Subject: New incubator for cell culture

Hello,

We supply research and hospital laboratories and want our own CO2 incubator for growing cells: a bench cabinet that keeps dishes and flasks at 37 °C, 5 % CO2 and above 90 % humidity, evenly from top to bottom. We expect to sell 2,000 a year, priced in the middle of the market.

It needs at least 140 litres inside and four shelves. Together they should take 70 dishes of 90 mm, unstacked. Each shelf carries 6 kg and sags no more than 4 mm. One filling with 2 litres of water should do for a week. After gas is connected, 5 % must be reached within ten minutes. Staff must be able to look in without losing the atmosphere. They also need a port of at least 25 mm for probe leads.

Contamination is the main complaint in this trade. The empty incubator must sterilise itself with dry heat, with every inside surface at 180 °C. Nobody may open it while it is hot, even in a power cut or with a 100 N tug on the handle. The case must stay below 60 °C. Everything loose inside must come out without tools and stand 70 % ethanol.

Overall it may be 700 mm wide, 850 mm deep and 1,000 mm high, and weigh up to 100 kg. It runs on 230 V through a standard IEC C13 cord, at no more than 1.2 kW, and must be designed to IEC 61010. CO2 arrives at 0.3 to 1 bar in 4 x 6 mm hose. The door should open with under 50 N and be hangable on either side. Records leave on a USB stick. Cultures need overheating protection that does not rely on the main control.

We have a general metalworking shop with presses, welding, machining and coating, and regular suppliers of castings, mouldings, rubber, profiles, glass, wire goods and electronics.

Regards

# The design

**One box at two temperatures**

The brief asks for two machines in one. For months the chamber sits at 37 °C and nearly saturated, so any cold spot collects water. Then it is baked at 180 °C while people touch the case. Most of my decisions follow from that pair.

I start with the room. A chamber of 490 x 523 x 665 mm encloses 170 L. Rounded corners and shelf supports take about 6 L, which leaves about 164 L. A 620 mm case leaves 63 mm between chamber and side panel, enough for 50 mm of insulation.

A water jacket would hold 37 °C very steadily. But 25 mm of water over the 1.53 m² of five walls weighs 38 kg, which puts an 80 kg cabinet over the limit. At 180 °C it would also stand at about 10 bar absolute. I heat the steel directly instead, with an 820 W foil heater stuck to the outside of the chamber. Through 50 mm of melamine foam, at about 0.05 W/m K, the walls lose 0.05 / 0.05 x 1.53 x 145 = 220 W in the bake. The rest warms the metal.

**Holding a hot chamber in a cool case**

The chamber is 1 mm stainless 304. Drawing it in one piece would mean a tub deeper than it is wide, which is too much tooling for 2,000 a year. I weld it from a floor and a ceiling with rolled 40 mm corners, two pressed sides and a pressed back. Eleven ribs are pressed into each side and carry the shelves, so there are no racks to remove and wash.

The front edge is the difficult place. If the chamber were screwed to the steel front frame, the joint would heat the case in the bake and chill the chamber's rim in use. A 4 mm ring of glass-filled SMC fills the frame's mouth and alone carries the chamber's front. For the same length of path, 1 mm of stainless passes about ten times as much heat (16 x 1 against roughly 0.4 x 4). The ring is compression moulded. I estimate 47 to 52 °C at the case's front edge.

The chamber also grows: 523 mm x 17e-6 x 155 K = 1.4 mm in depth. Four 10 mm posts tie its back to a galvanised rear wall. That wall is otherwise screwed only at its foot, so it can follow. A 4 mm high cone in each sheet spreads the load at every post. I estimate about 120 MPa there fully loaded; the chamber's 304 yields near 210 cold but near 130 at 180 °C, and the rear wall's DX51D has no guaranteed yield. Both sheets must be worked out for the bake, growth included, and the wall's grade fixed before release.

**Air, water and gas**

A fan draws air into the top of a duct on the back wall and drives it down over the water pan. The air then rises through perforated shelves. The motor cannot live at 180 °C, so it sits in the rear bay on a thin-waisted sleeve that also holds the shaft seal. A heat pipe makes one deliberate cold point above the pan, where surplus vapour condenses and drips back. Two litres stand about 20 mm deep in the 35 mm pan.

CO2 passes a filter and a normally shut valve with a 0.6 mm orifice. I estimate 2.4 to 4.2 L/min over the supply range. Five per cent of 170 L is 8.5 L, so filling takes 2 to 3.5 minutes.

**Two doors and a lock**

With a single door, every look would empty the chamber. I put a toughened 5 mm glass door inside an insulated outer one. A 150 W heater on the outer door's liner keeps the glass dry and helps it towards bake temperature. The glass closes on a silicone lip seal, drawn in by a quarter-turn knob with a ramped tongue.

The outer door could have a mechanical catch, but a magnet strip in its gasket holds and seals all round with no moving part. I expect about 30 N to break it open. That cannot lock the door, so a bolt does. A solenoid held by current would let go in a power cut. A bistable one stays where its last pulse left it. It has no hand release, because a slot for one under the door would let a tool withdraw the bolt at any temperature. Only the control draws it, once the chamber is cool. After a power cut the door therefore waits for the mains, but only an empty incubator is baked, so no cultures wait behind it. A 100 N tug on the handle, 598 mm from the hinge, puts 100 x 598 / 315 = 190 N on the bolt.

**Keeping the heat in bounds**

One thermistor controls the jacket. A second works through its own comparator and drops the relay that feeds both heaters, at a limit set between 33 and 63 °C. The limit can be raised for the bake only when the bolt reports the door locked. A separate 190 °C cut-out is in series with the jacket heater.

**How it is made**

- Panels, base, covers, duct and shelves are punched or laser cut, and most are folded. Holes stay clear of bends, and many screws run in tapped collars. Panels in view are powder coated; the base, deck, rear wall and rear cover are galvanised.
- Chamber sides, back, pan and door liner repeat enough to pay for press tools. They get generous radii and, except for the back, sloping walls.
- Posts, sleeve and fan hub are turned. The handle is an aluminium extrusion, and the screen's bezel and the knob are injection moulded.
- Heaters, fan motor, probes, valve, lock, touchscreen with USB port, inlet and fasteners are bought.

The chamber is welded first, then gets its heater and is screwed to the breaker and frame. The base takes feet, wiring and deck. Rear wall and foam follow, then the chamber slides in from the front, then side foam, top and sides. Motor, probes and board go in from behind; duct, pan, shelves and glass door from the front. The outer door is hung last, before the rear and side covers close.

**Check against the brief**

The model that follows doesn't yet have the three changes called for below. All three hold up its release.

- Volume: met, about 164 L against 140.
- Dishes: met; five by four (450 x 360 mm) on each 470 x 450 mm shelf, 80 in all against 70.
- Shelf load and sag: designed for 7 kg (69 N); about 3 mm estimated, to be tested.
- Water: 2 L fits; a week's supply and humidity above 90 % are to be tested.
- Evenness at 37 °C: to be tested.
- CO2 within ten minutes: 3.5 at worst by estimate, to be tested.
- Looking in: through the glass door, which stays shut; how well its seal keeps the CO2 is to be tested. Port: met, 30 mm against 25.
- 180 °C on every surface: missed. I expect only 141 to 158 °C at the glass's outer edge. The cycle must be validated there and its hold time set accordingly. That edge must get enough more heat to reach 180 °C, within the 205 W left and with the case still below 60 °C, and the magnet strip and door foam must be checked again.
- Locked while hot: designed for. The bolt stays shot in a power cut, and only the control draws it, once the chamber is cool. The strike sees about 88 MPa under the tug; the lock and the sheets that hold it are to be tested.
- Case below 60 °C: estimated at up to 52 °C at the front edge and 55 °C under the door's magnet strip, without the added heat at the glass's edge; to be tested with it.
- Fittings out without tools: met. The duct lifts off keyholes, the pan cover off open hooks, and the fan wheel has a thumb nut. Steel and silicone stand ethanol.
- Size: met, about 636 x 770 x 905 mm over hinges, handle and rear spacers, against 700 x 850 x 1,000.
- Mass: about 80 kg by design, to be weighed.
- Power: met, 970 W of heaters and 995 W rated, against 1,200.
- C13 cord and gas hose: met by a C14 inlet and a barb for 4 x 6 mm hose. USB: the port is there; writing records to a stick is to be tested.
- IEC 61010: to be tested. Independent protection: provided by a sensor and comparator of its own, to be tested.
- Opening force: about 30 N estimated, to be tested.
- Either-hand door: missed. Hinge, handle and latch holes exist on both sides, but the base has tapped holes for the door's cable clips on the left only, and the deck shuts them in. It needs a pair on each side that can be reached in the finished cabinet, clear of the connection panel, and the cables' reach must be checked.
- Cost: not costed; parts, tools and labour must be priced against the middle of the market.

Two margins are thin. The door cables flex on a radius of about 26 mm when the door is fully open, which is tight for them. One carries mains and the door's earth, so loop or cable must change until the radius suits constant flexing by its maker's figures, and opening tests must prove it. The door foam is good for 200 °C and may see 187 °C, but its heater's fuse opens only at 216 °C. The foam's temperature in a fault must be worked out, and a hotter grade or a lower fuse chosen if it passes 200 °C.

design.py (build123d, millimetres) builds the pieces and their assembly, and ends with product, the parts list, where each made piece names the folder of its shop programs. Its other words: bodies: what moves as one, the first standing still; joins: how the copies of a body hold; joints: a tree, each at 0 in the pose drawn; after: joints that move first; holds_by: the pair that keeps a setting, or hand, or load; lifts_off: kept on by its weight, or free to be pulled out; loose: taken away before the rest moves; stops: copies that meet at the end of a range; followers: pushed along until they touch; order: each copy with the way it comes from, and how far; show: about six seconds of the product at work; comes_out: pulls right out; bends: pressed aside as the other moves; in_place: wound, tied or threaded where it sits; carries: the load of its use; yearly: how many are made in a year; spec: the ratings, loads, sizes and flows of such a product; turn: leaves its place by turning; harnesses: wires and cables with their ends, holds and runs, cut to length. Part 1 of 3:

FILE: design.py
"""CO2 cell culture incubator, 165 L, with 180 C dry heat sterilisation."""
from math import cos, hypot, radians, sin, tan

from build123d import *


# Ways that a piece's z axis may point; y = 0 is the cabinet's front face
FRONT, DOWN = Rot(90, 0, 0), Rot(180, 0, 0)
RIGHT, BACK, LEFT = (Rot(0, 0, turn) * FRONT for turn in (90, 180, -90))
ON, UNDER = (Align.CENTER, Align.CENTER, Align.MIN), (Align.CENTER, Align.CENTER, Align.MAX)
PAIR = (-1, 1)
CUT = Mode.SUBTRACT

# Cabinet
T, T_DRAWN, T_FRAME, T_PLATE, COLLAR = 1, 0.8, 1.5, 2, 1.1
WIDTH, DEPTH, HEIGHT, SKIRT, DECK_Z = 620, 650, 905, 30, 110
SIDE, INSIDE, MID_Y = WIDTH / 2, WIDTH - 2 * T, DEPTH / 2
RETURN, FRAME_DEEP, SIDE_SCREW_Y = 26, 30, 16
FRAME_H = HEIGHT - T - DECK_Z
WALL_Y, WALL_FLANGE, WALL_H = 585, 22, 792  # rear wall of the insulated room
BAY_Y = WALL_Y + T
FOOT_X, FOOT_Y = 295, (22, 622)
COVER_L, COVER_H, COVER_SCREW = 454, 75, 214
KICK_SEAM, SEAM = 147, 1
PLUG_Y, PLUG_Z, PLUG_D = 55, 54, 24
SPACER_X, SPACER_Z = 296, 837
PANEL_X, PANEL_Y, PANEL_L, PANEL_Z = 200, 270, 280, 70  # connection panel behind the side cover
EXIT_X, EXIT_W, EXIT_L = 273, 46, 200  # cord and gas hose leave downward
WOOL, WOOL_Y = 50, 11  # the wool is tucked into the front frame
MOUTH_W, MOUTH_H, MOUTH_R, MOUTH_Z = 574, 750, 70, 505  # opening of the steel front frame, which the breaker fills
BREAKER_W, BREAKER_H, BREAKER_T = 606, 782, 4
ROCKER_Y, TAB_X, TAB_H, STRIKE_T, STUD_FLANGE = 400, (-60, 27), 17, 3, 0.8

# Chamber
ROOM_W, ROOM_D, ROOM_H, ROOM_R, FLOOR_Z = 490, 523, 665, 40, 165
ROOM_Z = FLOOR_Z + ROOM_H / 2
RIM, LEG, BACK_DEEP, BACK_R = 4, 48, 24, 15
GASKET_GROOVE = T + 3.5  # the inner gasket is pushed in between rim and breaker
WRAP_L = RIM + ROOM_D + T - BACK_DEEP
WRAP_Y = WRAP_L / 2 - RIM
FIELD_L, FIELD_H, FIELD_RISE = 440, 554, 8
RIBS, RIB_PITCH, RIB_L, RIB_W, RIB_RISE, RIB_SLOPE = 11, 50, 410, 26, 9, 50
SHELF_W, SHELF_D, SHELF_H, T_SHELF = 470, 450, 12, 1.2
SHELF_GUARD = 13  # the rear edge stands up under the next rib, against tipping
SHELF_HOLE, SHELF_PITCH = 10, 25
DUCT_W, DUCT_DEEP, DUCT_Z0, DUCT_Z1, DUCT_LIFT = 340, 30, 222, 803, 9
DUCT_Y = ROOM_D - DUCT_DEEP
SHELF_SEAT = RIB_W / 2 + T * tan(radians(RIB_SLOPE / 2)) - (ROOM_W / 2 - FIELD_RISE - SHELF_W / 2) / tan(radians(RIB_SLOPE))
SHELF_Z = [ROOM_Z + RIB_PITCH * (k - RIBS // 2) + SHELF_SEAT + SHELF_H for k in (0, 3, 6, 9)]
PAN_W, PAN_L, PAN_H, PAN_Y = 300, 410, 35, 311
BEAD_L, BEAD_W, BEAD_H, BEAD_R = 340, 5, 2.5, 2
BEADS = [(s * 136, 50) for s in PAIR]
LID_PIN_Y, LID_PIN_Z, LID_L, LID_SLOPE, LID_DROP = 508, 232, 410, 3, 12
LID_HOOK = 5.4  # the cover hangs on its pins by open hooks, and lifts off
POST_D, POST_NECK, POST_HEAD, POST_GROOVE, KEYHOLE = 10, 6, 3, 3, 7.4
POST_Y = DUCT_Y - POST_HEAD - T
CONE_H, WALL_CONE_D, BACK_CONE_D, BACK_CONE_FOOT = 4, 12, 14, 36  # cones in both sheets spread each post's moment
POST_L = WALL_Y + CONE_H - POST_Y
PORT_D, PORT_L, NOZZLE_D, NOZZLE_L = 32, 133, 5, 88
RELIEF_D, RELIEF_AT = 1.5, Pos(0, PORT_D / 2, PORT_L - 30) * Rot(-90, 0, 0)  # lets out the heated air between the two plugs
FAN_Y, FAN_R, BLADES, HUB_D, HUB_L, SHAFT_D, SHAFT_FLAT = 519, 52, 6, 16, 11, 6, 2
SEAL_D, SEAL_L, PILOT_D, PILOT_L = 16, 5, 12, 14  # seats of the lip seal and of the motor's spigot
HOUSING_D, HOUSING_L, WAIST_D, WAIST = 20, 74, 14, (12, 54)  # the thin waist keeps heat from the motor
MOTOR_Y, MOTOR_D, MOTOR_L = ROOM_D + HOUSING_L, 58, 36
FOIL, FOIL_Y, RUN_L, RUN_W = 1.5, 10, 380, 18  # heaters, and the runs between the ribs

# What passes through the chamber's back, as (x, z)
PORT, FAN = (-195, 780), (0, 735)
POSTS = [(s * 140, z) for z in (320, 660) for s in PAIR]
THERMISTORS, CUT_OUT, HEAT_PIPE = [(-110, 610), (-145, 610)], (70, 620), (70, 275)  # one thermistor controls, the other limits
CO2_PROBE, UV_LAMP = (-60, 580), (-60, 240)
NOZZLES = [(0, 500), (-110, 400), (-110, 500)]  # gas in, sample out, vent
THIN, THICK = 6, 20  # what the grommets take
HEATER_LEAD, VALVE = (200, 842), (0, 400)
EARTHS = [(222, 300), (275, 255), (165, 620)]  # to the door, the inlet and the chamber
BOARD, BOARD_W, BOARD_H, BOARD_T, BOARD_LIFT = (195, 440), 160, 170, 1.6, 10
BOARD_HOLES = [(s * (BOARD_W / 2 - 5), k * (BOARD_H / 2 - 5)) for s in PAIR for k in (-1, 0, 1)]
TRIAC, TRIAC_TAB, TRIAC_HOLE, SINK_W, SINK_DEEP, SINK_H = (-40, 45), 3.15, 16.5, 35, 20, 30  # TO-220 and its heat sink, on the board
TRIMMER = (30, 56)  # sets the high limit, through a guide in the rear cover that keeps the screwdriver off the mains
EARS = {CO2_PROBE: 60, UV_LAMP: 44, CUT_OUT: 44, VALVE: 44}  # pitch of each unit's two screws

# Outer door
DOOR_Y, GAP, DOOR_H, NEST = -79, 16, 845, 0.5  # NEST: play of the frame in the skin, for paint and bending
DOOR_Z = HEIGHT - DOOR_H / 2
LINER_W, LINER_H, LINER_Z = 606, 781, 507.5
LINER_Y = -GAP + COLLAR + T_DRAWN
POCKET_W, POCKET_H, POCKET_DEEP = 570, 696, 22  # room for the knob
MAGNET_W, MAGNET_T = 9, 3
HINGE_Z, HINGE_H, HINGE_PITCH, KNUCKLE_BORE, PIN_D = (138, 826), 61, 37, 5.2, 5
HINGE_Y, LEAF_L, LEAF_T = -GAP / 2, 34, 2.5
KNUCKLE_R, PIVOT_R = (KNUCKLE_BORE / 2 + t for t in (LEAF_T, T_PLATE))
PIN_HEAD_D, PIN_HEAD_H, PIN_L = 8, 2, 65
PIN_GROOVE_D, PIN_GROOVE_W, PIN_GROOVE_Z = 4, 0.75, -HINGE_H - 0.2  # clip DIN 6799
HANDLE_L, HANDLE_Z, HANDLE_T, HANDLE_R = 800, 480, 3, 22
HANDLE_REACH, HANDLE_FOOT, HANDLE_TAPER, HANDLE_TIP = 31, 39, 20, 12
HANDLE_SCREW_Y, HANDLE_PITCH = -50, 654
BEZEL_W, BEZEL_H, BEZEL_R, BEZEL_Z, BEZEL_WALL = 216, 255, 15, 704.5, 2.5
BEZEL_RISE, CROWN_R, CROWN_Y = 25, 650, -15
SCREEN_W, SCREEN_H, SCREEN_DEEP, SCREEN_Y = 154, 93, 13, -7.5
USB_Z = 7.5  # above the skin
RECESS_LEAN = 0.3, 1, 2.3  # how the screen's recess opens at its sides, top and bottom
LOCK_Y, LOCK_Z, BOLT_D, BOLT_THROW = -31.5, 87, 8, 10
SWITCH_X, SAMPLE_X, SAMPLE_Z = 45, 235, 52
LOOM_X, LOOM_Z, LOOM_PITCH, BUSH_D = 288, 83, 16, 11  # two cables cross beside the hinge, on either hand
PASS_X, PASS_W, PASS_H, PLATE_W, PLATE_H = 278, 40, 34, 54, 40  # their window in the cabinet and their plate on the door
CABLES = {"signal": (LOOM_Z - LOOM_PITCH / 2, 5.4), "power": (LOOM_Z + LOOM_PITCH / 2, 5.7)}  # height, diameter

# Glass door
GLASS_W, GLASS_H, GLASS_T, GLASS_R, GLASS_Y = 518, 693, 5, 50, -12
PIVOT_X, CLAMP_X, CLAMP_PITCH, CLAMP_W, CLAMP_H, CLAMP_R, CLAMP_T = -268, -231, 32, 20, 55, 3, 4
PAD_FREE, PAD = 1.5, 1.25  # as cut, and as clamped
PIVOT_Z = [ROOM_Z + s * 231 for s in PAIR]
PIVOT_Y = GLASS_Y - PAD - T_PLATE + PIVOT_R
KNOB_X, KNOB_D, KNOB_WALL, STEM_D, STEM_L = 205, 80, 2.5, 9, 7.5
SHIM = 0.5  # PTFE under the knob
TONGUE_L, TONGUE_W, TONGUE_T, TONGUE_EDGE, KEEPER_X, KEEPER_PITCH = 67, 16, 4, 2.2, 273, 88
LATCH_TURN, PEG_ANGLE, PEG_R, PEG_D, PEG_H, PEG_SHANK = 90, 135, 29.5, 9, 4, 5.6
DISH_D, DISH_X, DISH_Y = 88, 60, 130  # dish 90


def behind(spots, y):
    return [Pos(x, y, z) * BACK for x, z in spots]


def before(spots, y):
    return [Pos(x, y, z) * FRONT for x, z in spots]


def beside(side, spots, out=0):
    return [Pos(side * (SIDE + out), y, z) * (RIGHT if side > 0 else LEFT) for y, z in spots]


# Where the panels stand
BASE_AT = Pos(0, MID_Y, SKIRT)
DECK_AT = Pos(0, (T + WALL_Y + WALL_FLANGE) / 2, DECK_Z) * DOWN
PANEL_AT = Pos(PANEL_X, PANEL_Y, PANEL_Z) * RIGHT
SIDE_AT = {s: Pos(s * SIDE, MID_Y, (SKIRT + HEIGHT) / 2) * (LEFT if s > 0 else RIGHT) for s in PAIR}
TOP_AT = Pos(0, MID_Y, HEIGHT) * DOWN
FRAME_AT = Pos(0, 0, DECK_Z + FRAME_H / 2) * BACK
WALL_AT = Pos(0, WALL_Y, DECK_Z + WALL_H / 2) * BACK
REAR_AT = Pos(0, DEPTH, (SKIRT + HEIGHT) / 2) * BACK
KICK_AT = Pos(0, T, (SKIRT + DECK_Z) / 2) * FRONT
COVER_AT = Pos(SIDE - T, MID_Y, SKIRT + COVER_H / 2) * RIGHT
BREAKER_AT = Pos(0, BREAKER_T, ROOM_Z) * FRONT
FLANGE_AT = Pos(0, BREAKER_T, ROOM_Z) * BACK
HEATER_AT = Pos(0, 0, ROOM_Z) * BACK
RIBS_AT = [Pos(s * (ROOM_W / 2 + T), WRAP_Y, ROOM_Z) * (LEFT if s > 0 else RIGHT) for s in PAIR]
BACK_AT = Pos(0, ROOM_D + T, ROOM_Z) * FRONT
DUCT_AT = Pos(0, DUCT_Y, (DUCT_Z0 + DUCT_Z1) / 2) * BACK
LID_AT = Pos(0, LID_PIN_Y, LID_PIN_Z) * Rot(LID_SLOPE, 0, 0) * Pos(0, 0, LID_DROP) * DOWN
SKIN_AT = Pos(0, DOOR_Y, DOOR_Z) * BACK
DOOR_FRAME_AT = Pos(0, -GAP, DOOR_Z) * FRONT
LINER_AT = Pos(0, LINER_Y, LINER_Z) * FRONT
BEZEL_AT = Pos(0, DOOR_Y, BEZEL_Z) * FRONT
SCREEN_AT = BEZEL_AT * Pos(0, SCREEN_Y)
GLASS_AT = Pos(0, GLASS_Y, ROOM_Z) * BACK
KNOB_AT = Pos(KNOB_X, GLASS_Y - SHIM, ROOM_Z) * FRONT
BOARD_AT = Pos(BOARD[0], WALL_Y + BOARD_LIFT, BOARD[1]) * BACK
FAN_AT = Pos(FAN[0], FAN_Y, FAN[1]) * FRONT
HOUSING_AT = Pos(FAN[0], ROOM_D, FAN[1]) * BACK
TRIAC_AT = BOARD_AT * Pos(TRIAC[0], TRIAC[1] + TRIAC_TAB, BOARD_T)
GUIDE_AT = Pos(BOARD[0] - TRIMMER[0], DEPTH + T, BOARD[1] + TRIMMER[1]) * BACK
PLATES = [Pos(s * PASS_X, -GAP, LOOM_Z) * BACK * Rot(0, 0, 90 + 90 * s) for s in PAIR]
PASSES = before([(s * PASS_X, LOOM_Z) for s in PAIR], 0)
EXIT_AT = Pos(EXIT_X, PANEL_Y, SKIRT + T_FRAME)

# Where the screws bear
HINGE_HOLES = [z + s * HINGE_PITCH / 2 for z in HINGE_Z for s in PAIR]
CASE_HINGE = {s: beside(s, [(SIDE_SCREW_Y, z) for z in HINGE_HOLES], LEAF_T * (s < 0)) for s in PAIR}
DOOR_HINGE = {s: beside(s, [(-GAP - SIDE_SCREW_Y, z) for z in HINGE_HOLES], LEAF_T * (s < 0)) for s in PAIR}
HINGE_NUTS = [p * DOWN for y, play in ((SIDE_SCREW_Y, 0), (-GAP - SIDE_SCREW_Y, NEST)) for s in PAIR
              for p in beside(s, [(y, z) for z in HINGE_HOLES], -T - T_FRAME - play)]
TOP_SCREWS = [p for s in PAIR for p in beside(s, [(y, HEIGHT - 15) for y in (SIDE_SCREW_Y, MID_Y)])]
WAIST_SCREWS = [p for s in PAIR for p in beside(s, [(SIDE_SCREW_Y, 488)])]
COVER_SCREWS = beside(1, [(MID_Y + s * COVER_SCREW, 64) for s in PAIR])
FRAME_FEET = [Pos(s * (SIDE - 13), 18, DECK_Z + T_FRAME) for s in PAIR]
WALL_FEET = [Pos(s * (SIDE - 13), WALL_Y + 13, DECK_Z + T) for s in PAIR]
KICK_SCREWS = before([(-295, 55), (-15, 45), (130, 85), (165, 85), (295, 55)], 0)
STRIKE_SCREWS = before([(-15, LOCK_Z), (-29, LOCK_Z)], -STRIKE_T)
TAB_SCREWS = before([(TAB_X[0] + 12, DECK_Z - 10), (TAB_X[1] - 12, DECK_Z - 10)], 0)
FRAME_SCREWS = before([(s * 275, LINER_Z + k * 367) for s in PAIR for k in PAIR], 0)
BRACKET_SCREWS = before([(PIVOT_X, z + s * CLAMP_PITCH / 2) for z in PIVOT_Z for s in PAIR], -T_PLATE)
KEEPER_SCREWS = before([(KEEPER_X, ROOM_Z + s * KEEPER_PITCH / 2) for s in PAIR], -T_PLATE)
FLANGE_SCREWS = before([(-p.position.X, p.position.Z) for p in BRACKET_SCREWS + KEEPER_SCREWS], 0)  # they take hinges and keeper when the doors are reversed
FLANGE_NUTS = behind([(p.position.X, p.position.Z) for p in FLANGE_SCREWS + BRACKET_SCREWS + KEEPER_SCREWS], BREAKER_T + T_PLATE)
CLAMP_SCREWS = before([(CLAMP_X, z + s * CLAMP_PITCH / 2) for z in PIVOT_Z for s in PAIR], GLASS_Y - PAD - T_PLATE)
POST_SCREWS = behind(POSTS, BAY_Y + CONE_H)
UNIT_SCREWS = behind([(x + s * pitch / 2, z) for (x, z), pitch in EARS.items() for s in PAIR], BAY_Y + T_PLATE)
BOARD_SCREWS = [BOARD_AT * Pos(x, y, BOARD_T) for x, y in BOARD_HOLES]
SPACER_SCREWS = behind([(s * SPACER_X, SPACER_Z + k * 11) for s in PAIR for k in PAIR], DEPTH + T + T_FRAME)
REAR_SCREWS = behind([(s * SPACER_X, 460) for s in PAIR], DEPTH + T)
REAR_LOW = behind([(s * SPACER_X, 80) for s in PAIR], DEPTH + T)
REAR_HIGH = behind([(0, HEIGHT - 15)], DEPTH + T)
HANDLE_SCREWS = beside(1, [(HANDLE_SCREW_Y, HANDLE_Z + s * HANDLE_PITCH / 2) for s in PAIR], HANDLE_T)
SKIN_SCREWS = beside(-1, [(DOOR_Y + 9, 100), *((HANDLE_SCREW_Y, p.position.Z) for p in HANDLE_SCREWS)])  # two take the handle of a reversed door
PLATE_SCREWS = behind([(s * (PASS_X - 19), z) for s in PAIR for z, _ in CABLES.values()], T_FRAME - GAP)
BUSHES = behind([(s * LOOM_X, z) for s in PAIR for z, _ in CABLES.values()], T_FRAME - GAP)
CLIP_T, CLIP_R, CLIP_REACH = 2.4, 3.9, 10
CLIPS = {name: Pos(x, y, SKIRT + T_FRAME) * Rot(0, 0, 200) for name, x, y in (("signal", -200, 165), ("power", -200, 205))}  # hold the door's cables
CLIP_SCREWS = [p * Pos(0, CLIP_REACH, CLIP_T) for p in CLIPS.values()]
LINER_SCREWS = behind([(x, LINER_Z + s * 367) for x in (-230, 0, 230) for s in PAIR], LINER_Y)
LOCK_SCREWS = behind([(-30, LOCK_Z), (-66, LOCK_Z)], -GAP)
BEZEL_SCREWS = [BEZEL_AT * Pos(s * 88, k * 100, -T) * DOWN for s in PAIR for k in PAIR]
SCREEN_SCREWS = [SCREEN_AT * Pos(s * 70, k * 40, -T) * DOWN for s in PAIR for k in PAIR]
FEET = [Pos(s * FOOT_X, y) for s in PAIR for y in FOOT_Y]
PLUGS = [p for s in PAIR for p in beside(s, [(PLUG_Y, PLUG_Z)])]
LID_PINS = [Pos(s * (DUCT_W / 2 - T), LID_PIN_Y, LID_PIN_Z) * (RIGHT if s > 0 else LEFT) for s in PAIR]
STUDS = [PANEL_AT * Pos(125, 0, T) * DOWN, *before([(-110, 108)], -GAP), *behind(EARTHS, WALL_Y)]
WELD_STUDS = [Pos(160, 484, FLOOR_Z + ROOM_H + T), *before([(-150, 180)], LINER_Y - POCKET_DEEP - T_DRAWN)]
EARTH_SEATS = [p * Pos(0, 0, t) for p, t in zip(STUDS + WELD_STUDS, (T, T_FRAME, T, T, T, STUD_FLANGE, STUD_FLANGE))]
INLET_AT, ALARM_AT, BARB_AT = (PANEL_AT * Pos(x, 0, T) for x in (70, 10, -80))
ROCKER_AT = beside(-1, [(ROCKER_Y, PANEL_Z)], -T)[0]

# Tie mounts for wires and hoses, which run along each mount's x axis
MOUNT_H, UPRIGHT = 4.6, Rot(0, 0, 90)
MOUNTS = {
    **{name: Pos(x, y, SKIRT + T_FRAME) * UPRIGHT for name, x, y in (
        ("mains 1", 225, 520), ("switch 1", 45, 130), ("switch 2", 90, 520), ("gas 1", 0, 330), ("gas 2", 0, 520), ("sample 1", -110, 260), ("sample 2", -110, 520),
        ("signal 1", 135, 545), ("power 1", 180, 545))},
    **{name: Pos(x, 440, SKIRT + T_FRAME) for name, x in (("rocker 1", 25), ("rocker 2", -160))},
    **{name: Pos(x, BAY_Y, z) * BACK * UPRIGHT for name, x, z in (
        ("mains 2", 255, 180), ("mains 3", 255, 320), ("switch 3", 105, 180), ("switch 4", 105, 290), ("sample 3", -110, 220), ("heater 1", 220, 570),
        ("heater 2", 200, 760), ("sensor 1", 30, 560), ("sensor 2", -110, 700), ("valve 1", 70, 440), ("valve 2", -60, 340),
        ("signal 2", 150, 220), ("power 2", 200, 220), ("power 3", 290, 350))},
    **{name: Pos(x, y, DOOR_Z - DOOR_H / 2 + T + NEST + T_FRAME) for name, x, y in (("door 1", -150, -62), ("door 2", -150, -36))},
    **{name: Pos(0, DOOR_Y + T, z) * BACK * UPRIGHT for name, z in (("screen 1", 200), ("screen 2", 610))}}


def folded(path, t, y0, y1, r=None):
    """A bent strip from y0 to y1. Its metal lies left of the (x, z) path; r is the inside radius."""
    r, points = r or t, [Vector(p) for p in path]
    ways = [(b - a).normalized() for a, b in zip(points, points[1:])]
    lefts = [Vector(-w.Y, w.X) for w in ways]
    others = [p + (a + b) * t / (1 + a.dot(b)) for p, a, b in zip(points, lefts[:1] + lefts, lefts + lefts[-1:])]
    turns = [a.cross(b).Z > 0 for a, b in zip(ways, ways[1:])]
    with BuildPart() as strip:
        with BuildSketch(Plane.XZ.offset(-y1)) as section:
            Polygon(*others[::-1], *points, align=None)
            for corner, other, left in zip(points[1:], others[1:], turns):
                fillet(section.vertices().sort_by_distance(corner)[0], r + t * left)
                fillet(section.vertices().sort_by_distance(other)[0], r + t * (not left))
        extrude(amount=y1 - y0)
    return strip.part


def tray(w, h, t, left=0, right=0, bottom=0, top=0, lip=0):
    """A sheet of w x h outside, with flanges of these heights; lip turns the left and right ones in."""
    def path(size, a, b, lip):
        return ([(lip - size / 2, a)] * bool(lip) + [(-size / 2, a)] * bool(a) + [(-size / 2, 0), (size / 2, 0)]
                + [(size / 2, b)] * bool(b) + [(size / 2 - lip, b)] * bool(lip))
    with BuildPart() as sheet:
        add(folded(path(w, left, right, lip), t, 2 * t * bool(bottom) - h / 2, h / 2 - 2 * t * bool(top)))
        if bottom or top:
            add(folded(path(h, bottom, top, 0), t, 2 * t * bool(right) - w / 2, w / 2 - 2 * t * bool(left)), rotation=(0, 0, 90))
    return sheet.part


def on(at, places):
    """Places of the product, as the piece that stands at `at` has them."""
    return Locations(*[at.inverse() * p for p in places])


def holes(at, places, d, reach=6):
    with on(at, places):
        Cylinder(d / 2, 2 * reach, mode=CUT)


def windows(at, places, w, h, reach=6):
    with on(at, places):
        Box(w, h, 2 * reach, mode=CUT)


def collars(at, places, depth, t, m=4):
    """Tapped collars in a sheet that lies `depth` under the screws' heads."""
    with on(at, [p * Pos(0, 0, -depth) for p in places]):
        Cylinder((m + t) / 2, t + COLLAR, align=UNDER)
        Cylinder(m / 2, t + COLLAR, align=UNDER, mode=CUT)


def block(x0, x1, y0, y1, z0, z1, mode=Mode.ADD):
    with Locations((x0, y0, z0)):
        Box(x1 - x0, y1 - y0, z1 - z0, align=Align.MIN, mode=mode)


def rod(d, z0, z1, mode=Mode.ADD):
    with Locations((0, 0, z0)):
        Cylinder(d / 2, z1 - z0, align=ON, mode=mode)


def hexagon(flats, z0, z1):
    with BuildSketch(Plane.XY.offset(z0)) as section:
        RegularPolygon(flats / 2, 6, major_radius=False)
    extrude(section.sketch, amount=z1 - z0)


def turned(profile):
    """A round piece from its (r, z) outline."""
    with BuildPart() as piece:
        with BuildSketch(Plane.XZ):
            Polygon(*profile, align=None)
        revolve(axis=Axis.Z)
    return piece.part


def room_outline(more, mode=Mode.ADD):
    """The chamber's inside outline, larger by `more` all round."""
    return RectangleRounded(ROOM_W + 2 * more, ROOM_H + 2 * more, ROOM_R + more, mode=mode)


def pressing(w, h, levels, skin):
    """The form under a pressed sheet, up to `skin` above its underside.
    Each level is (places, length, width, corner, rise, slope, root radius, top radius) and stands on the one before."""
    z = skin
    with BuildPart() as form:
        block(-w / 2, w / 2, -h / 2, h / 2, -20, skin)
        for places, length, width, corner, rise, slope, root, crest in levels:
            more = skin * tan(radians(slope / 2))
            with BuildSketch(Plane.XY.offset(z)):
                with Locations(*places):
                    RectangleRounded(length + 2 * more, width + 2 * more, corner + more)
            extrude(amount=rise, taper=90 - slope)
            land = form.faces().filter_by(Plane.XY).sort_by_distance((0, 0, z)).filter_by_position(Axis.Z, z - 0.01, z + 0.01)[0]
            fillet([e for wire in land.inner_wires() for e in wire.edges()], root - skin)
            fillet(form.edges().group_by(Axis.Z)[-1], crest + skin)
            z += rise
    return form.part


# ---------------------------------------------------------------- cabinet

def make_base():
    high = DECK_Z - T - SKIRT
    with BuildPart() as base:
        add(tray(INSIDE, DEPTH - 2 * T, T_FRAME, high, high, high, high, lip=24))
        collars(BASE_AT, FRAME_FEET, T_FRAME + T, T_FRAME)
        collars(BASE_AT, WALL_FEET + REAR_LOW, 2 * T, T_FRAME)
        collars(BASE_AT, COVER_SCREWS + KICK_SCREWS, T, T_FRAME)
        collars(BASE_AT, STRIKE_SCREWS, STRIKE_T + T, T_FRAME)
        holes(BASE_AT, TAB_SCREWS, 4.5)
        windows(BASE_AT, [ROCKER_AT], 19.2, 12.9)
        holes(BASE_AT, [p * Pos(0, 0, SKIRT) for p in FEET], 12.5)
        collars(BASE_AT, CLIP_SCREWS, CLIP_T, T_FRAME)
        holes(BASE_AT, PLUGS + before([(SWITCH_X, LOCK_Z)], 0), PLUG_D + 2)
        windows(BASE_AT, PASSES, PASS_W, PASS_H)
        holes(BASE_AT, before([(SAMPLE_X, SAMPLE_Z)], 0), 8.5)
        windows(BASE_AT, beside(1, [(PANEL_Y, PANEL_Z)]), PANEL_L - 30, 50)
        windows(BASE_AT, [EXIT_AT], EXIT_W, EXIT_L)
    return base.part


def make_connection_panel():
    high, deep = 2 * (PANEL_Z - SKIRT - T_FRAME), SIDE - T - T_FRAME - PANEL_X - 0.5
    with BuildPart() as panel:
        add(tray(PANEL_L, high, T, deep, deep, 24))
        block(-PANEL_L, PANEL_L, high / 2 - 2, high, 0, deep, CUT)
        windows(PANEL_AT, [INLET_AT], 27.5, 31.5)  # IEC C14 inlet with fuse drawer
        windows(PANEL_AT, [ALARM_AT], 19.2, 12.9)
        holes(PANEL_AT, [BARB_AT], 8.5)
        holes(PANEL_AT, STUDS[:1], 4)
    return panel.part


def make_deck():
    deep = WALL_Y + WALL_FLANGE - T
    root = deep / 2 - T_FRAME - 4 * T
    with BuildPart() as deck:
        add(tray(INSIDE - 2, deep, T))
        block(TAB_X[0] - 2, TAB_X[1] + 2, root, deep, 0, T, CUT)  # a tab backs the base's wall behind the strike
        add(folded([(root, 0), (deep / 2 - T_FRAME, 0), (deep / 2 - T_FRAME, TAB_H)], T, -TAB_X[1], -TAB_X[0]), rotation=(0, 0, 90))
        collars(DECK_AT, TAB_SCREWS, T + T_FRAME, T)
        holes(DECK_AT, FRAME_FEET + WALL_FEET, 4.5)
    return deck.part


def kick(x0, x1):
    with BuildPart() as plate:
        block(x0, x1, (SKIRT - DECK_Z) / 2, (DECK_Z - SKIRT) / 2, 0, T)
        holes(KICK_AT, KICK_SCREWS + STRIKE_SCREWS + TAB_SCREWS, 4.5)
        holes(KICK_AT, before([(SWITCH_X, LOCK_Z)], 0), 16)
        windows(KICK_AT, PASSES, PASS_W, PASS_H)
        holes(KICK_AT, before([(SAMPLE_X, SAMPLE_Z)], 0), 8.5)
    return plate.part


def make_kick_plate():
    return kick(-INSIDE / 2, KICK_SEAM)


def make_kick_end():
    return kick(KICK_SEAM + SEAM, INSIDE / 2)


def side_panel(s):
    at = SIDE_AT[s]
    with BuildPart() as panel:
        add(tray(DEPTH, HEIGHT - SKIRT, T, RETURN * (s > 0), RETURN * (s < 0)))
        windows(at, behind([(s * SIDE, HEIGHT)], DEPTH), 4 * RETURN, 2 * RETURN + 4, 2 * T)
        holes(at, CASE_HINGE[s], 5.5)
        holes(at, TOP_SCREWS + WAIST_SCREWS + REAR_LOW, 4.5)
        holes(at, PLUGS, PLUG_D)
        windows(at, [ROCKER_AT], 24, 18)
        collars(at, [p for p in SPACER_SCREWS if p.position.X * s > 0], T_FRAME + T, T)
        collars(at, [p for p in REAR_SCREWS if p.position.X * s > 0], T, T)
        windows(at, beside(1, [(MID_Y, SKIRT)]), COVER_L + 2 * SEAM, 2 * (COVER_H + SEAM))
    return panel.part


def make_left_side():
    return side_panel(-1)


def make_right_side():
    return side_panel(1)


def make_side_cover():
    with BuildPart() as cover:
        add(tray(COVER_L, COVER_H, T))
        holes(COVER_AT, COVER_SCREWS, 4.5)
    return cover.part


def make_top_panel():
    with BuildPart() as top:
        add(tray(INSIDE, DEPTH, T, RETURN, RETURN, RETURN))
        collars(TOP_AT, TOP_SCREWS + REAR_HIGH, T, T)
    return top.part


def make_front_frame():
    with BuildPart() as frame:
        add(tray(INSIDE, FRAME_H, T_FRAME, *[FRAME_DEEP] * 4))
        windows(FRAME_AT, [p for s in PAIR for p in beside(s, [(0, HEIGHT)])], 4 * FRAME_DEEP, 2 * RETURN + 4, T + 2 * T_FRAME)
        with BuildSketch(Pos(0, MOUTH_Z - FRAME_AT.position.Z)):
            RectangleRounded(MOUTH_W, MOUTH_H, MOUTH_R)
        extrude(amount=T_FRAME, mode=CUT)
        holes(FRAME_AT, HINGE_NUTS, 7)
        collars(FRAME_AT, WAIST_SCREWS, T, T_FRAME)
        holes(FRAME_AT, FRAME_FEET + FRAME_SCREWS, 4.5)
    return frame.part


def make_breaker():
    """Carries the chamber in the front frame, so that no metal leads from the one to the other."""
    lap = BREAKER_T - T_FRAME
    with BuildPart() as breaker:
        with BuildSketch(Pos(0, FRAME_AT.position.Z - ROOM_Z)):
            RectangleRounded(BREAKER_W, BREAKER_H, 10)
        extrude(amount=lap, taper=1)
        with BuildSketch(Pos(0, MOUTH_Z - ROOM_Z, lap)):
            RectangleRounded(MOUTH_W - 2 * SEAM, MOUTH_H - 2 * SEAM, MOUTH_R - SEAM)
        extrude(amount=T_FRAME, taper=1)
        with BuildSketch():
            room_outline(GASKET_GROOVE)
        extrude(amount=BREAKER_T, taper=-1, mode=CUT)
        holes(BREAKER_AT, FRAME_SCREWS + FLANGE_NUTS, 5, 8)
    return breaker.part


def plain_wall():
    with BuildPart() as wall:
        add(tray(INSIDE - 2, WALL_H, T, *[WALL_FLANGE] * 4))
        collars(WALL_AT, UNIT_SCREWS, T_PLATE, T, 3)
        holes(WALL_AT, WALL_FEET, 4.5)
        holes(WALL_AT, behind([PORT], WALL_Y), PORT_D + 2)
        holes(WALL_AT, behind([CO2_PROBE, UV_LAMP], WALL_Y), THICK + 2)
        holes(WALL_AT, behind([FAN], WALL_Y), THICK + 4)
        holes(WALL_AT, behind([*THERMISTORS, CUT_OUT, HEAT_PIPE, HEATER_LEAD, *NOZZLES], WALL_Y), THIN + 4)
        holes(WALL_AT, [p * Pos(0, 0, -BOARD_LIFT) for p in BOARD_SCREWS], 4.2)
        holes(WALL_AT, STUDS[2:], 4)
    return wall.part


def make_rear_wall():
    with BuildPart() as wall:
        add(plain_wall())
        for y, mode in ((BAY_Y, Mode.ADD), (WALL_Y, CUT)):
            with on(WALL_AT, behind(POSTS, y)):
                Cone(WALL_CONE_D / 2 + CONE_H, WALL_CONE_D / 2, CONE_H, align=ON, mode=mode)
        holes(WALL_AT, POST_SCREWS, 4.5)
    return wall.part


def make_rear_cover():
    with BuildPart() as cover:
        add(tray(INSIDE, HEIGHT - SKIRT - 4, T))
        holes(REAR_AT, SPACER_SCREWS + REAR_SCREWS + REAR_LOW + REAR_HIGH, 4.5)
        holes(REAR_AT, behind([PORT], DEPTH), PORT_D + 2)
        holes(REAR_AT, behind(NOZZLES[2:], DEPTH), 8)  # the vent breathes outside
        holes(REAR_AT, [GUIDE_AT], 10.5)
        with BuildSketch():
            with Locations((0, -290), (0, 385)):
                with GridLocations(20, 0, 24, 1):
                    SlotOverall(40, 4, rotation=90)
        extrude(amount=T, mode=CUT)
    return cover.part


def make_wall_spacer():
    with BuildPart() as spacer:
        add(tray(2 * (SIDE - SPACER_X), 42, T_FRAME, 15, 15))
        holes(Pos(SPACER_X, DEPTH + T, SPACER_Z) * BACK, SPACER_SCREWS, 4.5)
    return spacer.part


def slab(w, h, t=WOOL):
    with BuildPart() as wool:
        Box(w, h, t, align=ON)
    return wool.part


WOOL_L = WALL_Y - WOOL - WOOL_Y
WOOL_SECTION = [(WOOL_Y, T_PLATE), (FRAME_DEEP + 1, T_PLATE), (FRAME_DEEP + 1, 0), (WOOL_Y + WOOL_L, 0), (WOOL_Y + WOOL_L, WOOL), (WOOL_Y, WOOL)]


def make_side_wool():
    return slab(WOOL_L, FRAME_H - WOOL)


def rebated(length):
    """A slab whose front edge lies inside the front frame's return."""
    with BuildPart() as wool:
        with BuildSketch(Plane.YZ):
            Polygon(*WOOL_SECTION, align=None)
        extrude(amount=length / 2, both=True)
    return wool.part


def make_top_wool():
    return rebated(INSIDE - 18)


def make_floor_wool():
    return rebated(INSIDE - 2 * WOOL)


def make_door_wool():
    return slab(POCKET_W - 20, POCKET_H - 60, 30)


WOOL_AT = Pos(0, WALL_Y - WOOL, DECK_Z + FRAME_H / 2) * BACK
WOOL_HOLES = [(behind([PORT], WALL_Y), PORT_D), (UNIT_SCREWS, 10),
              (behind([FAN, CO2_PROBE, UV_LAMP, *THERMISTORS, CUT_OUT, HEAT_PIPE, HEATER_LEAD, *NOZZLES, *POSTS], WALL_Y), 24)]


def make_rear_wool():
    with BuildPart() as wool:
        add(slab(INSIDE - 2, FRAME_H))
        for places, d in WOOL_HOLES:
            holes(WOOL_AT, places, d, 2 * WOOL)
    return wool.part



SIDE_H = ROOM_H + 2 * T - 2 * LEG


def side_form(skin):
    ribs = [(0, RIB_PITCH * (k - RIBS // 2)) for k in range(RIBS)]
    return pressing(WRAP_L, SIDE_H, [([(0, 0)], FIELD_L, FIELD_H, 24, FIELD_RISE, 50, 4, 3),
                                     (ribs, RIB_L, RIB_W, 12, RIB_RISE, RIB_SLOPE, 4, 3)], skin)


def make_chamber_side():
    with BuildPart() as side:
        add(side_form(T))
        add(side_form(0), mode=CUT)
    return side.part


def make_chamber_ceiling():
    x = ROOM_W / 2 + T
    return folded([(-x, LEG), (-x, 0), (x, 0), (x, LEG)], T, -WRAP_L / 2, WRAP_L / 2, ROOM_R)


def make_chamber_floor():
    with BuildPart() as floor:
        add(make_chamber_ceiling())
        for z, mode in ((T, Mode.ADD), (0, CUT)):  # two beads guide the pan
            with BuildSketch(Plane.XY.offset(z)):
                with Locations(*BEADS):
                    RectangleRounded(BEAD_W + 2 * BEAD_H, BEAD_L + 2 * BEAD_H, BEAD_R + BEAD_H)
            extrude(amount=BEAD_H, taper=45, mode=mode)
    return floor.part


def back_form(skin, deep=BACK_DEEP):
    with BuildPart() as form:
        with BuildSketch(Plane.XY.offset(T - skin)):
            room_outline(skin)
        extrude(amount=deep - T + skin)
        fillet(form.edges().group_by(Axis.Z)[0], BACK_R + skin)
        with on(BACK_AT, behind(POSTS, ROOM_D + skin)):
            Cone(BACK_CONE_FOOT / 2, BACK_CONE_D / 2, CONE_H, align=ON)
        fillet(form.edges(Select.LAST).filter_by(GeomType.CIRCLE), 3)
    return form.part


BACK_HOLES = [([PORT], PORT_D + 0.2), ([FAN], HOUSING_D + 0.2), (POSTS, POST_D + 0.2), (NOZZLES, NOZZLE_D + 0.2),
              ([*THERMISTORS, CUT_OUT, HEAT_PIPE], THIN + 4), ([CO2_PROBE, UV_LAMP], THICK + 4)]


def make_chamber_back():
    with BuildPart() as back:
        add(back_form(T))
        add(back_form(0), mode=CUT)
        for spots, d in BACK_HOLES:
            holes(BACK_AT, behind(spots, ROOM_D), d)
    return back.part


def make_chamber_flange():  # a narrow ring with an ear for each nut
    with BuildPart() as flange:
        with BuildSketch():
            room_outline(10)
            for x, y, _ in ((FLANGE_AT.inverse() * p).position for p in FLANGE_NUTS):
                with Locations((x - 10 * x / abs(x), y)):
                    SlotCenterToCenter(20, 14)
            room_outline(T + 0.1, CUT)
        extrude(amount=T_PLATE)
        holes(FLANGE_AT, FLANGE_NUTS, 6)
    return flange.part


def tube(d, length):
    with BuildPart() as piece:
        rod(d, 0, length)
        rod(d - 2 * T, 0, length, CUT)
    return piece.part


def make_access_port():  # bore 30
    with BuildPart() as port:
        add(tube(PORT_D, PORT_L))
        holes(Pos(), [RELIEF_AT], RELIEF_D)
    return port.part


def make_gas_nozzle():  # takes 4 x 6 hose
    return tube(NOZZLE_D, NOZZLE_L)


POST_TAP = 12


def make_post():  # ties the chamber to the rear wall and carries the duct
    r, neck = POST_D / 2, POST_HEAD + POST_GROOVE
    return turned([(0, 0), (r - 1, 0), (r, 1), (r, POST_HEAD), (POST_NECK / 2, POST_HEAD), (POST_NECK / 2, neck), (r, neck),
                   (r, POST_L - 0.5), (r - 0.5, POST_L), (2, POST_L), (2, POST_L - POST_TAP), (0, POST_L - POST_TAP)])


SET_SCREW_AT = Pos(0, 0, HOUSING_L - 4.5) * Rot(-90, 0, 0)


def make_seal_housing():  # one bore centres seal and motor, which move with the chamber as it grows
    r, waist, bore, (a, b) = HOUSING_D / 2, WAIST_D / 2, PILOT_D / 2, WAIST
    with BuildPart() as housing:
        add(turned([(SEAL_D / 2, 0), (r, 0), (r, a), (waist, a), (waist, b), (r, b), (r, HOUSING_L), (bore, HOUSING_L), (bore, SEAL_L), (SEAL_D / 2, SEAL_L)]))
        with Locations(SET_SCREW_AT):
            rod(4, 0, HOUSING_D, CUT)
    return housing.part


def make_port_plug():
    r = PORT_D / 2 - T
    return turned([(0, 9), (19.8, 9), (20, 0), (r + 0.4, 0), (r - 1, -18), (r - 3, -18), (r - 3.5, 0), (0, 0)])


GASKET_FOOT, GASKET_LIP, GASKET_FLARE = BREAKER_T + 1, 9, 40  # the glass lays the lip back by 3


def gasket_form(foot, lip):
    """All that lies inside one face of the inner gasket."""
    with BuildPart() as form:
        with BuildSketch():
            room_outline(foot)
        extrude(amount=GASKET_FOOT)
        with BuildSketch(Plane.XY.offset(GASKET_FOOT)):
            room_outline(lip)
        extrude(amount=GASKET_LIP, taper=-GASKET_FLARE)
    return form.part


GASKET_OUT, GASKET_IN = (GASKET_GROOVE + 0.3, T + 2), (T - 0.3, T + 0.7)


def make_inner_gasket():
    with BuildPart() as gasket:
        add(gasket_form(*GASKET_OUT))
        add(gasket_form(*GASKET_IN), mode=CUT)
    return gasket.part


def make_shelf():
    w, d, t = SHELF_W / 2, SHELF_D / 2, T_SHELF
    with BuildPart() as shelf:
        add(tray(SHELF_W, SHELF_D - 4 * t, t, SHELF_H, SHELF_H))
        add(folded([(t - d, -SHELF_GUARD), (t - d, 0), (d, 0), (d, SHELF_H)], t, 2 * t - w, w - 2 * t), rotation=(0, 0, 90))
        with BuildSketch():
            with GridLocations(SHELF_PITCH, 2 * SHELF_PITCH, 17, 9):
                Circle(SHELF_HOLE / 2)
            with GridLocations(SHELF_PITCH, 2 * SHELF_PITCH, 16, 8):
                Circle(SHELF_HOLE / 2)
        extrude(amount=T_SHELF, mode=CUT)
    return shelf.part


def make_duct():  # pushed home on the chamber's back, it stands over the middle of the posts' grooves
    inlet = [(FAN[0] + 12 * i, FAN[1] + 12 * k) for i in range(-3, 4) for k in range(-3, 4) if hypot(i, k) < 3.2]
    with BuildPart() as duct:
        add(tray(DUCT_W, DUCT_Z1 - DUCT_Z0, T, DUCT_DEEP, DUCT_DEEP, 0, DUCT_DEEP))
        holes(DUCT_AT, behind(inlet, DUCT_Y), 8)
        keyholes = [p * Pos(0, (POST_NECK - KEYHOLE) / 2) for p in behind(POSTS, DUCT_Y)]
        holes(DUCT_AT, keyholes, KEYHOLE)
        windows(DUCT_AT, [p * Pos(0, -DUCT_LIFT / 2) for p in keyholes], KEYHOLE, DUCT_LIFT)
        holes(DUCT_AT, [p * Pos(0, -DUCT_LIFT) for p in behind(POSTS, DUCT_Y)], POST_D + 2)
        holes(DUCT_AT, LID_PINS, 5)
    return duct.part


def make_pan_cover():
    wide, tail = DUCT_W + 3, 9
    apron = LID_DROP + (LID_PIN_Z - FLOOR_Z - LID_L * sin(radians(LID_SLOPE))) / cos(radians(LID_SLOPE))
    with BuildPart() as cover:
        with Locations((0, (LID_L - tail) / 2)):
            add(tray(wide, LID_L + tail, T, LID_DROP + 8, LID_DROP + 8, 0, apron))
        block(-wide, wide, -tail, LID_PIN_Y - DUCT_Y + 3, 0, 2 * T, CUT)
        holes(LID_AT, LID_PINS, LID_HOOK)
        with BuildSketch(Plane.YZ):
            Polygon(*[(s * (LID_HOOK / 2 + lead), LID_DROP + 5 * lead) for s, lead in ((-1, 0), (1, 0), (1, 2), (-1, 2))], align=None)
        extrude(amount=wide, both=True, mode=CUT)
        with BuildSketch(Plane.XZ.offset(-LID_L)):
            with Locations((0, 20)):
                SlotOverall(PAN_W - 20, 10)
        extrude(amount=T, mode=CUT)
    return cover.part


def pan_form(skin):
    return pressing(PAN_W + 40, PAN_L + 40, [([(0, 0)], PAN_W - 20, PAN_L - 20, 40, PAN_H - T_DRAWN, 80, 5, 10)], skin)


def make_water_pan():
    with BuildPart() as pan:
        add(pan_form(T_DRAWN))
        add(pan_form(0), mode=CUT)
        with BuildSketch():
            RectangleRounded(PAN_W, PAN_L, 50)
        extrude(amount=PAN_H + 1, both=True, mode=Mode.INTERSECT)
    return pan.part


def make_fan_wheel():
    with BuildPart() as wheel:
        rod(44, 0, T)
        with PolarLocations(0, BLADES):
            block(0, FAN_R, -6, 6, 0, T)
            add(Rot(0, 0, 90) * folded([(0, 0), (6 + 2 * T, 0), (6 + 2 * T, 18)], T, -FAN_R, -26))
        with BuildSketch():  # driven by the shaft's flat
            Circle(SHAFT_D / 2 + 0.1)
            split(bisect_by=Plane.YZ.offset(SHAFT_FLAT + 0.1), keep=Keep.BOTTOM)
        extrude(amount=T, mode=CUT)
    return wheel.part


def make_fan_hub():
    return ring(HUB_D, SHAFT_D, T, HUB_L)


def make_control_board():
    with BuildPart() as board:
        Box(BOARD_W, BOARD_H, BOARD_T, align=ON)
        holes(BOARD_AT, BOARD_SCREWS, 3.2)
        holes(BOARD_AT, [TRIAC_AT * Pos(s * 12.7, SINK_DEEP / 2) for s in PAIR], 2.5)  # the heat sink's pins
    return board.part


# ---------------------------------------------------------------- outer door

def make_door_skin():
    deep = -DOOR_Y - GAP
    with BuildPart() as skin:
        add(tray(WIDTH, DOOR_H, T, *[deep] * 4))
        with Locations((0, 0, 2 * T)):  # the flanges run on to close the corners
            with GridLocations(WIDTH - T, 0, 2, 1):
                Box(T, DOOR_H - 2 * T - 0.4, deep - 2 * T, align=ON)
            with GridLocations(0, DOOR_H - T, 1, 2):
                Box(WIDTH - 0.4, T, deep - 2 * T, align=ON)
        holes(SKIN_AT, DOOR_HINGE[-1] + DOOR_HINGE[1], 5.5)
        holes(SKIN_AT, HANDLE_SCREWS + SKIN_SCREWS, 4.5)
        holes(SKIN_AT, BEZEL_SCREWS + SCREEN_SCREWS, 3.4)
        windows(SKIN_AT, [SCREEN_AT], 30, 20)
    return skin.part


def make_door_frame():
    at = DOOR_FRAME_AT
    with BuildPart() as frame:
        add(tray(INSIDE - 2 * NEST, DOOR_H - 2 * (T + NEST), T_FRAME, *[60.5] * 4))
        windows(at, before([(0, LINER_Z)], -GAP), POCKET_W + 18, POCKET_H + 8)
        windows(at, before([(s * 115, LINER_Z + k * 369) for s in PAIR for k in PAIR], -GAP), 200, 20)  # slots hold back the liner's heat
        windows(at, before([(0, LOCK_Z)], -GAP), 24, 34)
        windows(at, before([(s * 150, LOCK_Z) for s in PAIR], -GAP), 30, 6)
        holes(at, HINGE_NUTS, 7)
        collars(at, HANDLE_SCREWS, HANDLE_T + T + NEST, T_FRAME)
        collars(at, SKIN_SCREWS, T + NEST, T_FRAME)
        collars(at, PLATE_SCREWS, T_FRAME, T_FRAME)
        collars(at, [p * DOWN for p in LINER_SCREWS], -T_DRAWN - COLLAR - T_FRAME, T_FRAME)  # they limit the gasket's squeeze
        holes(at, LOCK_SCREWS, 4.5)
        windows(at, before([(s * (LOOM_X - 3), LOOM_Z) for s in PAIR], -GAP), 28, 30)  # the cables' plugs pass here
        holes(at, STUDS[1:2], 4)
    return frame.part


def make_cable_plate():
    with BuildPart() as plate:
        with BuildSketch():
            RectangleRounded(PLATE_W, PLATE_H, 3)
        extrude(amount=T_FRAME)
        holes(PLATES[0], BUSHES, BUSH_D)
        holes(PLATES[0], PLATE_SCREWS, 4.5)
    return plate.part


def liner_form(skin, more=0):
    return pressing(LINER_W + more, LINER_H + more, [([(0, 0)], POCKET_W, POCKET_H, 25, POCKET_DEEP, 78, 4, 4)], skin)


def make_door_liner():
    with BuildPart() as liner:
        add(liner_form(T_DRAWN))
        add(liner_form(0), mode=CUT)
        holes(LINER_AT, LINER_SCREWS, 4.5)
    return liner.part


# Section of the magnetic gasket: outward from the liner's edge, and up from the door frame
SEAL_SECTION = [(-8, 0), (3, 0), (3, 4), (4, 6), (4, GAP - 1), (3, GAP), (-11, GAP), (-12, GAP - 1), (-13, 6), (-11, COLLAR + T_DRAWN),
                (0, COLLAR + T_DRAWN), (0, COLLAR + 0.4), (-8, COLLAR + 0.4)]
MAGNET_U, MAGNET_V = -4, GAP - 1 - MAGNET_T / 2
SEAL_HOLLOWS = [[(-10, 3.2), (1.8, 3.2), (2.8, 6.2), (2.8, 10.8), (-11.2, 10.8), (-11.7, 6.2)],
                [(MAGNET_U + s * MAGNET_W / 2, MAGNET_V + k * MAGNET_T / 2) for s, k in ((-1, -1), (1, -1), (1, 1), (-1, 1))]]


def door_gasket(length):
    with BuildPart() as gasket:
        with BuildSketch(Plane.YZ):
            Polygon(*SEAL_SECTION, align=None)
            for hollow in SEAL_HOLLOWS:
                Polygon(*hollow, align=None, mode=CUT)
        extrude(amount=length, both=True)
        for s in PAIR:
            split(bisect_by=Plane((s * length / 2, 0, 0), z_dir=(-s, 1, 0)))
    return gasket.part


def make_long_gasket():
    return door_gasket(LINER_H)


def make_short_gasket():
    return door_gasket(LINER_W)


HANDLE_AT = Pos(SIDE, DOOR_Y, HANDLE_Z) * FRONT


def handle_plan():
    end, tip = HANDLE_L / 2, HANDLE_L / 2 - HANDLE_TAPER
    with BuildSketch() as plan:
        Polygon((10, end), (0, end), (-HANDLE_REACH, tip), (-HANDLE_REACH, -tip), (0, -end), (10, -end), align=None)
        fillet(plan.vertices().group_by(Axis.X)[0], HANDLE_TIP)
    return plan.sketch


def make_handle():
    with BuildPart() as handle:
        add(folded([(-HANDLE_REACH, HANDLE_R), (0, HANDLE_R), (0, -HANDLE_FOOT)], HANDLE_T, -HANDLE_L / 2, HANDLE_L / 2, HANDLE_R))
        extrude(handle_plan(), amount=2 * HANDLE_FOOT, both=True, mode=Mode.INTERSECT)
        holes(HANDLE_AT, HANDLE_SCREWS, 4.5)
    return handle.part


def bezel_form(wall):
    """The bezel as a solid, smaller by `wall`."""
    lip = SCREEN_DEEP + 1.4
    with BuildPart() as form:
        with BuildSketch():
            RectangleRounded(BEZEL_W - 2 * wall, BEZEL_H - 2 * wall, BEZEL_R - wall)
        extrude(amount=BEZEL_RISE + 1, taper=2)
        with BuildSketch(Plane.YZ):
            with Locations((CROWN_Y, BEZEL_RISE - CROWN_R)):
                Circle(CROWN_R - wall)
        extrude(amount=BEZEL_W, both=True, mode=Mode.INTERSECT)
        fillet(form.faces().sort_by(Axis.Z)[-1].edges(), 4 - wall)
        for z in (lip - 1.2 * bool(wall), BEZEL_RISE + 1):
            side, top, bottom = ((z - lip) * lean + wall * hypot(1, lean) for lean in RECESS_LEAN)
            with BuildSketch(Pos(0, SCREEN_Y + (top - bottom) / 2, z)):
                Rectangle(SCREEN_W + 2 * side, SCREEN_H + top + bottom)
        loft(mode=CUT)
    return form.part

def make_bezel():
    with BuildPart() as bezel:
        add(bezel_form(0))
        add(bezel_form(BEZEL_WALL), mode=CUT)
        with BuildSketch(Pos(0, SCREEN_Y)):
            Rectangle(SCREEN_W, SCREEN_H)
        extrude(amount=BEZEL_RISE, mode=CUT)
        bosses = [(BEZEL_AT.inverse() * p).position for p in BEZEL_SCREWS]
        for x, y, _ in bosses:
            under = BEZEL_RISE - BEZEL_WALL - (y - CROWN_Y) ** 2 / (2 * CROWN_R)
            with Locations((x, y)):
                Cone(2.9, 3.1, under + 1, align=ON)
                Cone(1.25, 1.1, under, align=ON, mode=CUT)
        with BuildSketch(Plane.YZ.offset(-BEZEL_W / 2)):  # USB type A
            Polygon(*[(SCREEN_Y + u, v) for u, v in ((-9, 0), (9, 0), (8.5, USB_Z + 5), (-8.5, USB_Z + 5))], align=None)
        extrude(amount=2 * BEZEL_WALL, mode=CUT)
    return bezel.part


def knuckled(length, high, t, y0, y1):
    """A hinge leaf along -x with a curled knuckle from y0 to y1."""
    r = KNUCKLE_BORE / 2 + t
    with BuildPart() as leaf:
        block(-length, -r - 1, -high / 2, high / 2, 0, t)
        block(-length, 0, y0, y1, 0, t)
        with BuildSketch(Plane.YZ):
            with Locations((y0, 0)):
                Rectangle(y1 - y0, t, align=Align.MIN)
        revolve(axis=Axis((0, 0, r), (0, -1, 0)), revolution_arc=280)
    return leaf.part


LEAVES = [Pos(-SIDE, HINGE_Y, z) * LEFT for z in HINGE_Z]


def make_door_leaf():
    with BuildPart() as leaf:
        add(knuckled(LEAF_L, HINGE_H, LEAF_T, -HINGE_H / 2, -0.5))
        holes(LEAVES[0], CASE_HINGE[-1], 5.5)
    return leaf.part


def make_hinge_pin():
    with BuildPart() as pin:
        rod(PIN_HEAD_D, 0, PIN_HEAD_H)
        rod(PIN_D, -PIN_L, 0)
        chamfer(pin.edges().group_by(Axis.Z)[0] + pin.edges().group_by(Axis.Z)[-1], 0.5)
        add(ring(PIN_HEAD_D, PIN_GROOVE_D, PIN_GROOVE_Z - PIN_GROOVE_W, PIN_GROOVE_Z), mode=CUT)
    return pin.part


STRIKE_AT = Pos(STRIKE_T / 2 - 20, 0, LOCK_Z) * FRONT


def make_strike():
    with BuildPart() as strike:
        add(tray(40, 26, STRIKE_T, right=43))
        fillet(strike.edges().filter_by(Axis.X).group_by(Axis.Z)[-1], 6)
        holes(STRIKE_AT, STRIKE_SCREWS, 4.5)
        holes(STRIKE_AT, [Pos(0, LOCK_Y, LOCK_Z) * RIGHT], BOLT_D + 2)
    return strike.part


# ---------------------------------------------------------------- glass door

SHIM_AT = KNOB_AT * Pos(0, 0, -SHIM)
PEG_AT = SHIM_AT * Rot(0, 0, PEG_ANGLE) * Pos(PEG_R, 0)
GLASS_HOLES = [(CLAMP_SCREWS, 7), ([KNOB_AT], STEM_D + 0.5), ([PEG_AT], 6)]
GLASS_LEAVES = [Pos(PIVOT_X, PIVOT_Y - PIVOT_R, z) * BACK for z in PIVOT_Z]


def make_glass_door():
    with BuildPart() as glass:
        with BuildSketch():
            RectangleRounded(GLASS_W, GLASS_H, GLASS_R)
        extrude(amount=GLASS_T)
        for places, d in GLASS_HOLES:
            holes(GLASS_AT, places, d, 10)
    return glass.part


def make_glass_leaf():
    with BuildPart() as leaf:
        add(knuckled(CLAMP_X - PIVOT_X + CLAMP_W / 2, CLAMP_H, T_PLATE, -CLAMP_H / 2, CLAMP_H / 2))
        holes(GLASS_LEAVES[0], CLAMP_SCREWS, 4.5)
    return leaf.part


def clamp(t, d):
    with BuildPart() as plate:
        with BuildSketch():
            RectangleRounded(CLAMP_W, CLAMP_H, CLAMP_R)
            with GridLocations(0, CLAMP_PITCH, 1, 2):
                Circle(d / 2, mode=CUT)
        extrude(amount=t)
    return plate.part


def make_clamp_plate():
    return clamp(CLAMP_T, 4)


def make_glass_pad():
    return clamp(PAD_FREE, 4.5)


def make_hinge_bracket():
    r = 8
    with BuildPart() as bracket:
        add(tray(HINGE_H, 2 * r, T_PLATE, r - PIVOT_Y, r - PIVOT_Y))
        fillet(bracket.edges().filter_by(Axis.X).group_by(Axis.Z)[-1], r - 0.5)
        with GridLocations(CLAMP_PITCH, 0, 2, 1):
            Hole(4.5 / 2)
        with Locations(Pos(0, 0, -PIVOT_Y) * RIGHT):
            Hole(KNUCKLE_BORE / 2)
    return bracket.part


KEEPER_AT = Pos(KEEPER_X, GLASS_Y - SHIM - TONGUE_T - T_PLATE, ROOM_Z) * BACK * Rot(0, 0, 90)
